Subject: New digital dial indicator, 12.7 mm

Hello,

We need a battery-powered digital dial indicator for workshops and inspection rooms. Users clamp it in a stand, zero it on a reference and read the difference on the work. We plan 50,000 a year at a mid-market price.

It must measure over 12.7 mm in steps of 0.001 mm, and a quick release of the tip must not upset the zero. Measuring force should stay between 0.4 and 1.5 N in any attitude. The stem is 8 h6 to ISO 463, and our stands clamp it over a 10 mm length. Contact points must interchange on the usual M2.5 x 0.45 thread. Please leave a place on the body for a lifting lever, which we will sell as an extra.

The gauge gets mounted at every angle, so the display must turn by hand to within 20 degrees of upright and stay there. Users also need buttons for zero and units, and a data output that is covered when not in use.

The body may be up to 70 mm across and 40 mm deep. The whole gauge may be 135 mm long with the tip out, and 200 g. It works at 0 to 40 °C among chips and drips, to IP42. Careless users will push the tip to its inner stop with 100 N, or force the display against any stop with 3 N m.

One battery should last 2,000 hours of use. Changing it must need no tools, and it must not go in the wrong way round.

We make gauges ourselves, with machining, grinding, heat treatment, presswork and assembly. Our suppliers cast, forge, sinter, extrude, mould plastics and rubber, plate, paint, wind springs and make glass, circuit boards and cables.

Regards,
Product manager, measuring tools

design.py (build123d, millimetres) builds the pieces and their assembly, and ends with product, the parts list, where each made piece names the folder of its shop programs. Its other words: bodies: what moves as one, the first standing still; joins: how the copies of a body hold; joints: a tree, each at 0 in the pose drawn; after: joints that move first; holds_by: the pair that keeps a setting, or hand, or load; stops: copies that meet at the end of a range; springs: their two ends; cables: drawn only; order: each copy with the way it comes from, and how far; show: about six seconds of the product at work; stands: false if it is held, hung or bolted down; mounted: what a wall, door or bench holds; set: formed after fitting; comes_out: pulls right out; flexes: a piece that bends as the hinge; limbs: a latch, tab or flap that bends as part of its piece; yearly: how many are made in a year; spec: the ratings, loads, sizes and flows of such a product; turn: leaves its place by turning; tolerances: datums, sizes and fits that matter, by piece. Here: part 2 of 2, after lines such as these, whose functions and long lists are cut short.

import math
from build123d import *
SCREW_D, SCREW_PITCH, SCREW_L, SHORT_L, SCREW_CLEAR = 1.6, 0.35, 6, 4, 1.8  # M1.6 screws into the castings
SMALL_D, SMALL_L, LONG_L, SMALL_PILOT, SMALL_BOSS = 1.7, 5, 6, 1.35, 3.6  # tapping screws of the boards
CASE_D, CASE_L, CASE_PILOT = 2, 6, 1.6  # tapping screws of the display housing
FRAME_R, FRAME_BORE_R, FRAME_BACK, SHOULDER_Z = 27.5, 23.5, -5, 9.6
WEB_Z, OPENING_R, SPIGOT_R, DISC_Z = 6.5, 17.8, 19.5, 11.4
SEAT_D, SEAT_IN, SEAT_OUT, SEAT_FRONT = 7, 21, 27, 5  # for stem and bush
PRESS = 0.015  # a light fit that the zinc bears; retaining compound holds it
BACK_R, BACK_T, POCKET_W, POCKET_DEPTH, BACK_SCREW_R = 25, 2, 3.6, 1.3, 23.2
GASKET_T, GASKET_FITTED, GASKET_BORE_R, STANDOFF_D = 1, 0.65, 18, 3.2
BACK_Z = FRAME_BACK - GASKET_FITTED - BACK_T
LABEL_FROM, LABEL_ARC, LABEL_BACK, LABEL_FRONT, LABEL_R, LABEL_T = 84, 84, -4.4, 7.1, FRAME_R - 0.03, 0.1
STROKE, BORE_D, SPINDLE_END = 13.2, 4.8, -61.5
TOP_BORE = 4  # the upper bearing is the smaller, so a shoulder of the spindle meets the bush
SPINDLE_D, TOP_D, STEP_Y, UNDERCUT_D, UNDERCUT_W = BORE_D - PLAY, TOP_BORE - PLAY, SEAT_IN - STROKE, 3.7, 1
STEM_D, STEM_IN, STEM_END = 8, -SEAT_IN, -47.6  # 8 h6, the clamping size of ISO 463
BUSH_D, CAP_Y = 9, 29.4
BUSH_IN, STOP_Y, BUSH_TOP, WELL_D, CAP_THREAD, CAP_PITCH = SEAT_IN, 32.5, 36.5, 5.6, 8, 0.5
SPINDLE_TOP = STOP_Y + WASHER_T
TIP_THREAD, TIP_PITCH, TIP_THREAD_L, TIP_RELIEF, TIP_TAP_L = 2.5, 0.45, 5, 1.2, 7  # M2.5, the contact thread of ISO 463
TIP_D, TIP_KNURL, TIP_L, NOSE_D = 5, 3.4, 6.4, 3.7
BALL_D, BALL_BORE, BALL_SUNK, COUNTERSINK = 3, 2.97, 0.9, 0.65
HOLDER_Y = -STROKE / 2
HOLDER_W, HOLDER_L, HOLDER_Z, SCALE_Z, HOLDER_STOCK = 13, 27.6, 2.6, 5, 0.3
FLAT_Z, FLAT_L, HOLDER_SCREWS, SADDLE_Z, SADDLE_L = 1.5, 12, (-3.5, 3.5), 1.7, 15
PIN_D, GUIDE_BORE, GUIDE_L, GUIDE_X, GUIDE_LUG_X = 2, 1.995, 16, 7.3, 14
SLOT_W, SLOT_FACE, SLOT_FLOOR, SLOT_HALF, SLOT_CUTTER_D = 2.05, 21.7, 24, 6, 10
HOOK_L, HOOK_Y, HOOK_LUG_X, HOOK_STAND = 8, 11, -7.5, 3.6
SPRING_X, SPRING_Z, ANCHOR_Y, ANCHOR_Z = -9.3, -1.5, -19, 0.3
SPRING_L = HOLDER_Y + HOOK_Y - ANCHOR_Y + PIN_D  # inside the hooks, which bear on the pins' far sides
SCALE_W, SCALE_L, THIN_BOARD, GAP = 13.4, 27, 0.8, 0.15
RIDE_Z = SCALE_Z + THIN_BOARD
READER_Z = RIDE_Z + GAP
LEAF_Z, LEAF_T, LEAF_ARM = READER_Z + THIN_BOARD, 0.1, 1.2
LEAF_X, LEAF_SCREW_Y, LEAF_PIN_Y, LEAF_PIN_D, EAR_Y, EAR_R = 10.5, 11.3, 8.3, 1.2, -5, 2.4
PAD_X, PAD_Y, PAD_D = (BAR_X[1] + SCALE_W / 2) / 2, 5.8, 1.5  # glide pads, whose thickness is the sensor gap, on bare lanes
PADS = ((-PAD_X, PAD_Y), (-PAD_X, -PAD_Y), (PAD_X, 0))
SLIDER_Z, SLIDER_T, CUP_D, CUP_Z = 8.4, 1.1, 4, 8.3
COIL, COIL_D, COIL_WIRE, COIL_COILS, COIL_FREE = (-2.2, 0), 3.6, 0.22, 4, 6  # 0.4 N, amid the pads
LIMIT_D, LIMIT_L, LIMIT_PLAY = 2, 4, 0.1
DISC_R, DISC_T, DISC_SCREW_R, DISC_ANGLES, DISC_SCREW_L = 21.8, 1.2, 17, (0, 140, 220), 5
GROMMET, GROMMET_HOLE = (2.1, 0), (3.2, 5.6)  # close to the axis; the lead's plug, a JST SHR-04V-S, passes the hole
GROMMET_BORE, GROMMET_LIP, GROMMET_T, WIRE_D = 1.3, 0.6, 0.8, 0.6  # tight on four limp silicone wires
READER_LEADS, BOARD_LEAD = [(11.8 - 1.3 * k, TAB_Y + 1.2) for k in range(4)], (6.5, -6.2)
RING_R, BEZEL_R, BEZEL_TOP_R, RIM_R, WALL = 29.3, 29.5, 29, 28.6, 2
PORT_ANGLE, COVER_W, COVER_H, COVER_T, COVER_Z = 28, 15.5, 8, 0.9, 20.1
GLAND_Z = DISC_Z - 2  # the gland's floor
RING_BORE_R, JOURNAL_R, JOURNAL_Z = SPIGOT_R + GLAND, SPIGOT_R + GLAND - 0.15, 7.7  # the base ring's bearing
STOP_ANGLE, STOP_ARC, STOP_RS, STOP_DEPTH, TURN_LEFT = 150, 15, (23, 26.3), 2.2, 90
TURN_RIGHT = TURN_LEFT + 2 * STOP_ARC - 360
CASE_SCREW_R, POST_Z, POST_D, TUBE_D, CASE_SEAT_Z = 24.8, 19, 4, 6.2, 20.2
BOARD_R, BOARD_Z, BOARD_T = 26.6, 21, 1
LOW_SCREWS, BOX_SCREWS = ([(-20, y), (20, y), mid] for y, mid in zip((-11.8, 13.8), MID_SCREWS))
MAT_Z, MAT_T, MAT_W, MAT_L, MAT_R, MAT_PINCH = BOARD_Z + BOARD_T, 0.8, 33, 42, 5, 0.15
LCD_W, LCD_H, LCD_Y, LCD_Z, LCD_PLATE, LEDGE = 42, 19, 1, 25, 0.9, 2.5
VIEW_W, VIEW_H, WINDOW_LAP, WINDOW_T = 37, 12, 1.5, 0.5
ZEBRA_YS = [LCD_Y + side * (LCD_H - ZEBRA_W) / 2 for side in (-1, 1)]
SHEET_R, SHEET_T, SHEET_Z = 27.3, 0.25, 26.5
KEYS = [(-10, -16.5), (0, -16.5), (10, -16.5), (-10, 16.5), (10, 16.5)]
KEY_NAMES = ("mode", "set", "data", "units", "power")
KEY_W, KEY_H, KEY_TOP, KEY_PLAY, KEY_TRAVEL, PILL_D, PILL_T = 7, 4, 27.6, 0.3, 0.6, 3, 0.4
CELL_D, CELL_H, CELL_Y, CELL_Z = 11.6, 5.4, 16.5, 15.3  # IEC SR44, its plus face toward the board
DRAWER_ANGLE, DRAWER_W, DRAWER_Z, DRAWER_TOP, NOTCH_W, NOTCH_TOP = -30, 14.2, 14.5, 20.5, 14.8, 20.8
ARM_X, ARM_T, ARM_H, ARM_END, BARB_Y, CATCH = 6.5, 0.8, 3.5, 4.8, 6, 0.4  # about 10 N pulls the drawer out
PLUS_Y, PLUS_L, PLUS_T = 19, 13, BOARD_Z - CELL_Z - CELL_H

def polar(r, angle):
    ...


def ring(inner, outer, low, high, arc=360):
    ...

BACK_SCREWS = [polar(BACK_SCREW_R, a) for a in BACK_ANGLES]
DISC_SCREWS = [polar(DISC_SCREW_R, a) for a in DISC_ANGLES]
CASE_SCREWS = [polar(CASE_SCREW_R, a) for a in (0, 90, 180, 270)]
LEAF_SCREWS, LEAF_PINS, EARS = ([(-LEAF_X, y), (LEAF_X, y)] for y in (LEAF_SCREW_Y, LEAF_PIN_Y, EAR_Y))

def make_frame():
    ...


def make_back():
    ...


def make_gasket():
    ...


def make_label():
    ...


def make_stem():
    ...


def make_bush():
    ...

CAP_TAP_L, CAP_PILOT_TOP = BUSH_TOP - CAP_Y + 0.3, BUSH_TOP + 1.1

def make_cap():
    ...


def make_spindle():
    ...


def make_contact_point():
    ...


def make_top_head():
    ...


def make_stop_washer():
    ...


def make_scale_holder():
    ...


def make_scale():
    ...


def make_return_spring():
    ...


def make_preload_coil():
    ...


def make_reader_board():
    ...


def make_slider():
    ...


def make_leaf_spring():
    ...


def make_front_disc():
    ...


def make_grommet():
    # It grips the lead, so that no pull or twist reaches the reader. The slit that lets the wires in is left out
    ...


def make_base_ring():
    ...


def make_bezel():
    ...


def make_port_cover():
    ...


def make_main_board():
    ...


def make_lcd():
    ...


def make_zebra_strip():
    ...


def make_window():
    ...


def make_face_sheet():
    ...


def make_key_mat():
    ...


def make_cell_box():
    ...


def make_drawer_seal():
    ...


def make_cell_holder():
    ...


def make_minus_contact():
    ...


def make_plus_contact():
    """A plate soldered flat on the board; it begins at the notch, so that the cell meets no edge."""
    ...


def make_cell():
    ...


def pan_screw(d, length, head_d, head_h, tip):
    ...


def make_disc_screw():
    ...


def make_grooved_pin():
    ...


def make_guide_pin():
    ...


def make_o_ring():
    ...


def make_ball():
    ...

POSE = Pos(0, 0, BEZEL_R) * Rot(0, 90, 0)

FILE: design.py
FRONT, REAR, TOP, TIP, UP, DOWN = [1, 0, 0], [-1, 0, 0], [0, 1, 0], [0, -1, 0], [0, 0, 1], [0, 0, -1]


def at(x, y, z):
    return POSE * Pos(x, y, z)


def point(x, y, z):
    return list(at(x, y, z).position)


def outward(angle):
    x, y = polar(1, angle)
    return [0, y, -x]


if __name__ == "__main__":
    along, flip, drawer = Rot(-90, 0, 0), Rot(180, 0, 0), POSE * Rot(0, 0, DRAWER_ANGLE)

    screw, short_screw = (pan_screw(SCREW_D, length, 3.2, 1.3, 0.3) for length in (SCREW_L, SHORT_L))
    small_screw, box_screw = (pan_screw(SMALL_D, length, 3.2, 1.4, 1.4) for length in (SMALL_L, LONG_L))
    case_screw, disc_screw = pan_screw(CASE_D, CASE_L, 3.8, 1.7, 1.6), make_disc_screw()
    hook, zebra = make_grooved_pin(), make_zebra_strip()
    pill, glide_pad = ring(0, PILL_D / 2, 0, PILL_T), ring(0, PAD_D / 2, 0, GAP)
    assembly = Compound(children=[
        POSE * make_frame(),  # Frame-1
        POSE * along * make_stem(),  # Stem-1
        POSE * along * make_bush(),  # Bush-1
        POSE * along * make_cap(),  # Cap-1
        POSE * Rot(0, 0, 90 + LABEL_FROM) * make_label(),  # Label-1
        at(0, 0, FRAME_BACK - GASKET_FITTED) * make_gasket(),  # Gasket-1
        at(0, 0, BACK_Z) * make_back(),  # Back-1
        POSE * along * make_spindle(),  # Spindle-1
        at(0, SPINDLE_END, 0) * along * make_contact_point(),  # Contact point-1
        at(0, SPINDLE_END - TIP_L + BALL_SUNK, 0) * make_ball(),  # Ball-1
        at(0, STOP_Y, 0) * along * make_stop_washer(),  # Stop washer-1
        at(0, SPINDLE_TOP, 0) * along * make_top_head(),  # Top head-1
        at(0, HOLDER_Y, 0) * make_scale_holder(),  # Scale holder-1
        at(0, HOLDER_Y, SCALE_Z) * make_scale(),  # Scale-1
        at(GUIDE_X, HOLDER_Y, 0) * Rot(0, 90, 0) * make_guide_pin(),  # Guide pin-1
        at(HOOK_LUG_X - HOOK_STAND, HOLDER_Y + HOOK_Y, SPRING_Z) * Rot(0, -90, 0) * hook,  # Spring pin-1
        at(SPRING_X, ANCHOR_Y, ANCHOR_Z - HOOK_STAND) * flip * hook,  # Spring pin-2
        at(SPRING_X, ANCHOR_Y - PIN_D / 2, SPRING_Z) * along * make_return_spring(),  # Return spring-1
        at(0, 0, READER_Z) * make_reader_board(),  # Reader board-1
        *[at(x, y, RIDE_Z) * glide_pad for x, y in PADS],  # Glide pad
        at(0, 0, LEAF_Z) * make_leaf_spring(),  # Leaf spring-1
        POSE * make_slider(),  # Slider-1
        at(*COIL, CUP_Z) * make_preload_coil(),  # Preload coil-1
        at(0, 0, DISC_Z) * make_front_disc(),  # Front disc-1
        at(*GROMMET, DISC_Z) * make_grommet(),  # Grommet-1
        at(*COIL, CUP_Z + LIMIT_PLAY + LIMIT_L) * ring(0, LIMIT_D / 2, -LIMIT_L, 0),  # Limit screw-1
        at(0, 0, (GLAND_Z + DISC_Z) / 2) * make_o_ring(),  # O-ring-1
        POSE * make_base_ring(),  # Base ring-1
        POSE * Rot(0, 0, PORT_ANGLE) * make_bezel(),  # Bezel-1
        POSE * Rot(0, 0, PORT_ANGLE) * make_port_cover(),  # Port cover-1
        at(0, 0, BOARD_Z) * make_main_board(),  # Main board-1
        at(0, LCD_Y, LCD_Z) * make_lcd(),  # LCD-1
        *[at(0, y, MAT_Z) * zebra for y in ZEBRA_YS],  # Zebra strip
        at(0, 0, MAT_Z) * make_key_mat(),  # Key mat-1
        *[at(x, y, MAT_Z + KEY_TRAVEL) * pill for x, y in KEYS],  # Contact pill
        at(0, LCD_Y, SHEET_Z - WINDOW_T) * make_window(),  # Window-1
        at(0, 0, SHEET_Z) * make_face_sheet(),  # Face sheet-1
        POSE * make_cell_box(),  # Cell box-1
        drawer * make_cell_holder(),  # Cell holder-1
        drawer * make_drawer_seal(),  # Drawer seal-1
        drawer * Pos(0, CELL_Y, CELL_Z) * make_cell(),  # Cell-1
        drawer * make_minus_contact(),  # Minus contact-1
        drawer * Pos(0, PLUS_Y, BOARD_Z - PLUS_T) * make_plus_contact(),  # Plus contact-1
        *[at(x, y, BACK_Z + POCKET_DEPTH) * flip * screw for x, y in BACK_SCREWS],  # Back screw
        *[at(0, HOLDER_Y + y, -FLAT_Z) * flip * screw for y in HOLDER_SCREWS],  # Holder screw
        *[at(x, y, LEAF_Z + LEAF_T) * short_screw for x, y in LEAF_SCREWS],  # Frame screw
        *[at(x, y, DISC_Z + DISC_T) * disc_screw for x, y in DISC_SCREWS],  # Disc screw
        *[at(x, y, READER_Z) * flip * small_screw for x, y in EARS],  # Board screw
        *[at(x, y, BOARD_Z) * flip * small_screw for x, y in LOW_SCREWS],  # Board screw
        *[at(x, y, BOARD_Z - LONG_L + SMALL_L) * flip * box_screw for x, y in BOX_SCREWS],  # Box screw
        *[at(x, y, CASE_SEAT_Z) * case_screw for x, y in CASE_SCREWS],  # Housing screw
    ])


def made(name, material, finish, **more):
    return {name: {"folder": name.lower().replace(" ", "_"), "material": material, "finish": finish, **more}}


def copies(name, first, last):
    return [f"{name}-{n}" for n in range(first, last + 1)]


def thread(male, d, pitch, start, end):
    return {"male": male, "d": d, "pitch": pitch, "from": [0, 0, start], "to": [0, 0, end]}


def put(names, way, travel=30):
    return {"put": names if isinstance(names, list) else [names], "from": way, "travel": travel}


def lead(k):
    """One wire from the reader to the main board. It leaves the grommet at the axis, where nothing sweeps past it,
    and a loop on the side away from the cell box takes up the turn."""
    (x, y), (dx, dy), across = GROMMET, polar(0.4, 90 * k - 45), WIRE_D * (k - 1.5)
    joint_x, joint_y = READER_LEADS[k]
    return [["reader", point(joint_x, joint_y, LEAF_Z), FRONT], ["frame", point(joint_x - 2, joint_y - across, DISC_Z - 1.2), UP],
            ["frame", point(5 - across, EAR_Y, DISC_Z - 1.2), TOP], ["frame", point(7.2 - across, y - 1.8, DISC_Z - 1.4), TOP],
            ["frame", point(x + dx + 1.8, y + dy, SLIDER_Z + 0.4), UP], ["frame", point(x + dx, y + dy, DISC_Z - GROMMET_T), FRONT],
            ["frame", point(x + dx, y + dy, DISC_Z + DISC_T + GROMMET_T), FRONT],
            ["display", point(-6, across, BOARD_Z - 4), UP], ["display", point(-13 - across, -4, BOARD_Z - 4), TIP],
            ["display", point(-7, -8 - across, BOARD_Z - 3), DOWN],
            ["display", point(BOARD_LEAD[0] - 2.5, BOARD_LEAD[1] - k + 1.5, BOARD_Z - 1.5), DOWN]]


def key_limb(name, x, y, pill):
    """A key sinks on its web until its pill lies on the board."""
    w, h, side = KEY_W / 2 + 0.1, KEY_H / 2 + 0.1, -1 if x > 0 else 1
    return {"name": name, "of": "Key mat-1", "with": [pill], "box": [[x - w, y - h, KEY_TRAVEL], [x + w, y + h, KEY_TOP - MAT_Z]],
            "at": point(x + side * KEY_ARM, y, MAT_Z + MAT_T), "axis": [0, -side, 0], "range": [0, KEY_SWING]}

def barb_limb(name, side):
    """An arm of the drawer bends inward until its barb passes the bump in the box."""
    inner, outer = sorted(side * x for x in (ARM_X - ARM_T - 0.1, DRAWER_W / 2 + 0.1))
    root = Rot(0, 0, DRAWER_ANGLE) * Pos(side * (ARM_X - ARM_T / 2), ARM_ROOT, DRAWER_Z + ARM_H / 2)
    return {"name": name, "of": "Cell holder-1", "at": point(*root.position), "axis": [-side, 0, 0], "range": [0, BARB_SWING],
            "box": [[inner, ARM_END - 0.1, DRAWER_Z - 0.1], [outer, ARM_ROOT, DRAWER_Z + ARM_H + 0.1]]}


BARBS, ARM_ROOT = {"left barb": -1, "right barb": 1}, CELL_Y - 4.5
BARB_SWING = math.degrees(CATCH / (ARM_ROOT - BARB_Y))
KEY_ARM = 30
KEY_SWING = math.degrees(KEY_TRAVEL / KEY_ARM)
FLOAT = 0.8  # degrees, about, that the reader lifts before it meets the limit screw
DARK, PILLS = "#232b2e plastic", copies("Contact pill", 1, len(KEYS))
GLIDES, HOLDER_SCREW_COPIES = copies("Glide pad", 1, len(PADS)), copies("Holder screw", 1, 2)

product = {
    "name": "Digital plunger indicator",
    "yearly": 50000,
    "pieces": {
        **made("Frame", "zinc", "#a4a9ab paint"),
        **made("Stem", "stainless steel 303", "stainless steel"),
        **made("Bush", "brass C360", "nickel", threads=[thread(True, CAP_THREAD, CAP_PITCH, BUSH_TOP, CAP_Y + 1)]),
        **made("Cap", "ABS", DARK, threads=[thread(False, CAP_THREAD, CAP_PITCH, CAP_Y, CAP_Y + CAP_TAP_L)]),
        **made("Label", "PET", "#c4c7c0 plastic", flexible=True),
        **made("Gasket", "foam", "black rubber"),
        **made("Back", "PBT-GF30", "#121416 plastic"),
        **made("Spindle", "stainless steel 420", "polished steel", threads=[
            thread(False, TIP_THREAD, TIP_PITCH, SPINDLE_END, SPINDLE_END + TIP_TAP_L),
            thread(False, TIP_THREAD, TIP_PITCH, SPINDLE_TOP, SPINDLE_TOP - TIP_TAP_L)]),
        **made("Contact point", "free-cutting steel 11SMnPb30", "nickel",
               threads=[thread(True, TIP_THREAD, TIP_PITCH, TIP_THREAD_L, TIP_RELIEF)]),
        **made("Stop washer", "rubber NBR", "black rubber"),
        **made("Top head", "cold-heading steel C10C", "nickel",
               threads=[thread(True, TIP_THREAD, TIP_PITCH, -TIP_THREAD_L, -TIP_PITCH)]),
        **made("Scale holder", "aluminium A380", "aluminium"),
        **made("Scale", "FR4", "green"),
        **made("Return spring", "stainless steel 304", "stainless steel"),
        **made("Reader board", "FR4", "green"),
        **made("Leaf spring", "stainless spring steel 301", "stainless steel", flexible=True),
        **made("Slider", "acetal (POM)", "white plastic"),
        **made("Preload coil", "stainless steel 304", "stainless steel"),
        **made("Front disc", "stainless steel 304", "stainless steel"),
        **made("Grommet", "silicone", "black rubber"),
        **made("Base ring", "ABS", DARK),
        **made("Bezel", "ABS", DARK),
        **made("Port cover", "rubber NBR", "black rubber"),
        **made("Main board", "FR4", "green"),
        **made("Key mat", "silicone", "#8a9094 rubber"),
        **made("Window", "PC", "clear"),
        **made("Face sheet", "PET", "#15191b plastic"),
        **made("Cell box", "ABS", DARK),
        **made("Cell holder", "acetal (POM)", DARK),
        **made("Drawer seal", "silicone", "black rubber"),
        **made("Minus contact", "phosphor bronze", "nickel", flexible=True),
        **made("Plus contact", "phosphor bronze", "nickel"),
        "Ball": {"bought": "tungsten carbide ball 3 mm, grade 10", "material": "tungsten carbide", "finish": "polished steel",
                 "grams": 0.21},
        "Guide pin": {"bought": "hardened dowel pin 2 m6 x 16, steel, ISO 8734", "material": "hardened steel, 60 HRC",
                      "finish": "ground steel", "grams": 0.39},
        "Spring pin": {"bought": "grooved pin 2 x 8, round head, steel, ISO 8746", "material": "mild steel",
                       "finish": "zinc steel", "grams": 0.25},
        "O-ring": {"bought": "ORING 39x1.5", "material": "rubber NBR, 50 Shore A, in silicone grease"},
        "Glide pad": {"bought": "self-adhesive UHMW-PE dot 1.5 x 0.15", "material": "UHMW-PE film", "finish": "white plastic",
                      "grams": 0.001},
        "LCD": {"bought": "segment LCD glass 6 digits, 4 commons, 18 contacts, 42 x 19, 3 V", "material": "glass",
                "finish": "#9aa596 plastic", "grams": 3.2},
        "Zebra strip": {"bought": "elastomer LCD connector 24 x 2 x 2.45", "material": "silicone rubber",
                        "finish": "#d9a0a0 rubber", "grams": 0.15},
        "Contact pill": {"bought": "conductive carbon pill 3 x 0.4", "material": "conductive silicone rubber",
                         "finish": "black rubber", "grams": 0.01},
        "Cell": {"bought": "silver-oxide button cell SR44, 1.55 V, 0.15 Ah", "material": "nickel steel can with filling",
                 "finish": "steel", "grams": 2.2},
        "Back screw": {"bought": "ISO7045 M1.6x6", "finish": "blackened steel"},
        "Holder screw": {"bought": "ISO7045 M1.6x6", "finish": "blackened steel"},
        "Frame screw": {"bought": "ISO7045 M1.6x4", "finish": "blackened steel"},
        "Disc screw": {"bought": "countersunk screw M1.6 x 5, cross recess, ISO 7046", "material": "steel", "grams": 0.09,
                       "finish": "blackened steel", "threads": [thread(True, SCREW_D, SCREW_PITCH, -1, -DISC_SCREW_L)]},
        "Limit screw": {"bought": "ISO4026 M2x4"},
        "Board screw": {"bought": "TAPPING 1.7x5"},
        "Box screw": {"bought": "TAPPING 1.7x6"},
        "Housing screw": {"bought": "TAPPING 2x6"},
    },
    "bodies": {
        "frame": ["Frame-1"],
        "spindle": ["Spindle-1", "Contact point-1", "Ball-1", "Top head-1", "Stop washer-1", "Scale holder-1", "Scale-1",
                    "Guide pin-1", "Spring pin-1", *HOLDER_SCREW_COPIES],
        "reader": ["Slider-1", "Reader board-1", *GLIDES, *copies("Board screw", 1, 2)],
        "display": ["Base ring-1", "Bezel-1", "Port cover-1", "Main board-1", "LCD-1", *copies("Zebra strip", 1, 2),
                    "Key mat-1", *PILLS, "Window-1", "Face sheet-1", "Cell box-1", "Minus contact-1", "Plus contact-1",
                    *copies("Board screw", 3, 5), *copies("Box screw", 1, 3), *copies("Housing screw", 1, 4)],
        "drawer": ["Cell holder-1", "Drawer seal-1", "Cell-1"],
    },
    "joins": [
        # These three are pressed in with retaining compound
        ["Stem-1", "Frame-1", "press"], ["Bush-1", "Frame-1", "press"], ["Guide pin-1", "Scale holder-1", "press"],
        ["Spring pin-1", "Scale holder-1", "press"], ["Spring pin-2", "Frame-1", "press"], ["Ball-1", "Contact point-1", "press"],
        ["Label-1", "Frame-1", "glue"], ["Scale-1", "Scale holder-1", "glue"], *[[pad, "Reader board-1", "glue"] for pad in GLIDES],
        ["Window-1", "Bezel-1", "glue"], ["Face sheet-1", "Bezel-1", "glue"], ["Port cover-1", "Bezel-1", "press"],
        ["Grommet-1", "Front disc-1", "snap"], ["Drawer seal-1", "Cell holder-1", "snap"],
        # Thread lock, which a driver can undo
        ["Limit screw-1", "Front disc-1", "glue"], *[[screw, "Scale holder-1", "glue"] for screw in HOLDER_SCREW_COPIES],
        ["Minus contact-1", "Main board-1", "solder"], ["Plus contact-1", "Main board-1", "solder"],
        *[["Key mat-1", pill, "overmould"] for pill in PILLS],
    ],
    "joints": [
        {"name": "plunge", "type": "slide", "on": "frame", "moves": "spindle", "at": point(0, 0, 0), "axis": TOP,
         "range": [0, STROKE]},
        # The leaf's arms also bend and twist, so the reader settles flat on its three pads
        {"name": "float", "type": "hinge", "on": "frame", "moves": "reader", "at": point(0, LEAF_PIN_Y - 2, LEAF_Z),
         "axis": UP, "range": [0, FLOAT], "flexes": "Leaf spring-1"},
        {"name": "turn", "type": "hinge", "on": "frame", "moves": "display", "at": point(0, 0, DISC_Z), "axis": FRONT,
         "range": [TURN_RIGHT, TURN_LEFT], "holds_by": ["O-ring-1", "Base ring-1"]},
        # No finger bends the arms first: the pull does, through the barbs' ramps
        {"name": "cell change", "type": "slide", "on": "display", "moves": "drawer", "axis": outward(DRAWER_ANGLE),
         "at": point(*polar(CELL_Y, DRAWER_ANGLE), CELL_Z), "range": [0, BEZEL_R - ARM_END], "comes_out": True,
         "holds_by": ["Cell holder-1", "Cell box-1"], "after": dict.fromkeys(BARBS, BARB_SWING)},
    ],
    "limbs": [*[key_limb(name, *place, pill) for name, place, pill in zip(KEY_NAMES, KEYS, PILLS)],
              *[barb_limb(name, side) for name, side in BARBS.items()]],
    "stops": [
        {"joint": "plunge", "at": 0, "between": ["Stop washer-1", "Bush-1"]},
        {"joint": "plunge", "at": STROKE, "between": ["Spindle-1", "Bush-1"]},
        {"joint": "float", "at": 0, "between": ["Glide pad-3", "Scale-1"]},
        {"joint": "float", "at": FLOAT, "between": ["Slider-1", "Limit screw-1"]},  # a shock stop, set just clear
        {"joint": "cell change", "at": 0, "between": ["Cell holder-1", "Bezel-1"]},
        *[{"joint": "turn", "at": end, "between": ["Base ring-1", "Frame-1"]} for end in (TURN_RIGHT, TURN_LEFT)],
    ],
    "springs": [
        {"copy": "Return spring-1", "from": ["frame", point(SPRING_X, ANCHOR_Y - PIN_D / 2, SPRING_Z)],
         "to": ["spindle", point(SPRING_X, ANCHOR_Y - PIN_D / 2 + SPRING_L, SPRING_Z)]},
        {"copy": "Preload coil-1", "from": ["reader", point(*COIL, CUP_Z)], "to": ["frame", point(*COIL, DISC_Z)]},
    ],
    # The wires end in a plug, which is not drawn
    "cables": [{"d": WIRE_D, "finish": f"{colour} plastic", "through": lead(k)}
               for k, colour in enumerate(("red", "black", "yellow", "white"))],
    "order": [
        {"put": ["Frame-1"]},
        put("Stem-1", TIP), put("Bush-1", TOP), put("Spring pin-2", REAR),
        {"group": "carriage", "steps": [{"put": ["Scale holder-1"]}, put("Guide pin-1", DOWN),
                                        put("Spring pin-1", UP), put("Scale-1", FRONT)]},
        {"put": ["@carriage"], "path": [[0, STROKE / 2, 0], [0, 0, 1.7], [-25, 0, 0]]},
        put("Spindle-1", TIP, 90), put(HOLDER_SCREW_COPIES, REAR),
        put("Stop washer-1", TOP), put("Top head-1", TOP),
        {"group": "tip", "steps": [{"put": ["Contact point-1"]}, put("Ball-1", TIP)]}, put("@tip", TIP),
        put("Return spring-1", REAR),
        {"group": "reader", "steps": [{"put": ["Slider-1"]}, put("Leaf spring-1", REAR), put("Reader board-1", REAR),
                                      put(copies("Board screw", 1, 2), REAR), put(GLIDES, REAR)]},
        put("@reader", FRONT), put(copies("Frame screw", 1, 2), FRONT),
        put("O-ring-1", FRONT), put("Base ring-1", FRONT), put("Preload coil-1", FRONT),
        {"group": "disc", "steps": [{"put": ["Front disc-1"]}, put("Grommet-1", FRONT), put("Limit screw-1", FRONT)]},
        put("@disc", FRONT), put(copies("Disc screw", 1, 3), FRONT),  # the limit screw guides the coil, and is set after
        {"group": "keys", "steps": [{"put": ["Key mat-1"]}, put(PILLS, REAR)]},  # the pills are moulded in
        {"group": "box", "steps": [{"put": ["Cell box-1"]}, put("Minus contact-1", FRONT)]},
        {"group": "circuit", "steps": [{"put": ["Main board-1"]}, put("Plus contact-1", REAR), put("@box", REAR)]},
        {"group": "front", "steps": [{"put": ["Bezel-1"]}, put("LCD-1", REAR), put("@keys", REAR),
                                     put(copies("Zebra strip", 1, 2), REAR), put("@circuit", REAR),
                                     put(copies("Board screw", 3, 5) + copies("Box screw", 1, 3), REAR)]},
        put("@front", FRONT), put(copies("Housing screw", 1, 4), FRONT), put("Window-1", FRONT), put("Face sheet-1", FRONT),
        put("Gasket-1", REAR), put("Back-1", REAR), put(copies("Back screw", 1, 4), REAR), put("Cap-1", TOP),
        {"group": "cell", "steps": [{"put": ["Cell holder-1"]}, put("Drawer seal-1", outward(DRAWER_ANGLE + 180)),
                                    put("Cell-1", FRONT)]},
        put("@cell", outward(DRAWER_ANGLE)), put("Port cover-1", outward(PORT_ANGLE)),
        put("Label-1", outward(LABEL_FROM + LABEL_ARC / 2)),
    ],
    "show": [
        {"move": {"power": KEY_SWING}, "seconds": 0.2}, {"move": {"power": 0}, "seconds": 0.2},
        {"move": {"plunge": 12.7}, "seconds": 1.3}, {"move": {"plunge": 0}, "seconds": 0.7},
        {"move": {"turn": TURN_LEFT}, "seconds": 1}, {"move": {"plunge": 6}, "seconds": 0.7},
        {"move": {"set": KEY_SWING}, "seconds": 0.2}, {"move": {"set": 0}, "seconds": 0.2},
        {"move": {"plunge": 0}, "seconds": 0.6}, {"move": {"turn": 0}, "seconds": 1},
    ],
    "stands": False,
    "mounted": ["Stem-1"],
    "spec": {"size": [35, 119, 59], "grams": 170, "volts": 1.55, "ip": 42, "mates": [["Spindle-1", "M2.5"]],
             "loads": [{"joint": "plunge", "newtons": 100}, {"joint": "turn", "newton_metres": 3}]},
    "tolerances": {
        "Frame": {"general": "ISO 2768-mK", "datums": [[0, SPIGOT_R - 0.8, DISC_Z], [SEAT_D / 2, -24, 0]],
                  "features": [*[{"at": [SEAT_D / 2, y, 0], "size": "H6", "position": 0.02} for y in (-24, 24)],
                               # The guide slot's flanks, which one cutter sizes together
                               *[{"at": [SLOT_FLOOR - 1, 0, z], "place": 0.015} for z in (-SLOT_W / 2, SLOT_W / 2)],
                               {"at": [SPIGOT_R, 0, DISC_Z - 1], "size": [-0.06, 0.06]},
                               {"at": [JOURNAL_R, 0, JOURNAL_Z + 1], "size": [-0.06, 0.06]}]},
        "Base ring": {"features": [{"at": [RING_BORE_R, 0, SHOULDER_Z], "size": [-0.11, 0.11]}]},
        "Stem": {"features": [{"at": [STEM_D / 2, 0, -35], "size": "h6", "ra": 0.4}, {"at": [BORE_D / 2, 0, -44], "size": "H5"},
                              {"at": [(SEAT_D + PRESS) / 2, 0, -24], "size": "h5"}]},
        "Bush": {"features": [{"at": [TOP_BORE / 2, 0, 30], "size": "H5"}, {"at": [(SEAT_D + PRESS) / 2, 0, 24], "size": "h6"}]},
        "Scale holder": {"features": [{"at": [GUIDE_LUG_X - 2, 0, GUIDE_BORE / 2], "size": "H6"}]},
        "Spindle": {"features": [{"at": [d / 2, 0, y], "size": "h5", "ra": 0.4} for d, y in ((SPINDLE_D, -35), (TOP_D, 20))]},
    },
}
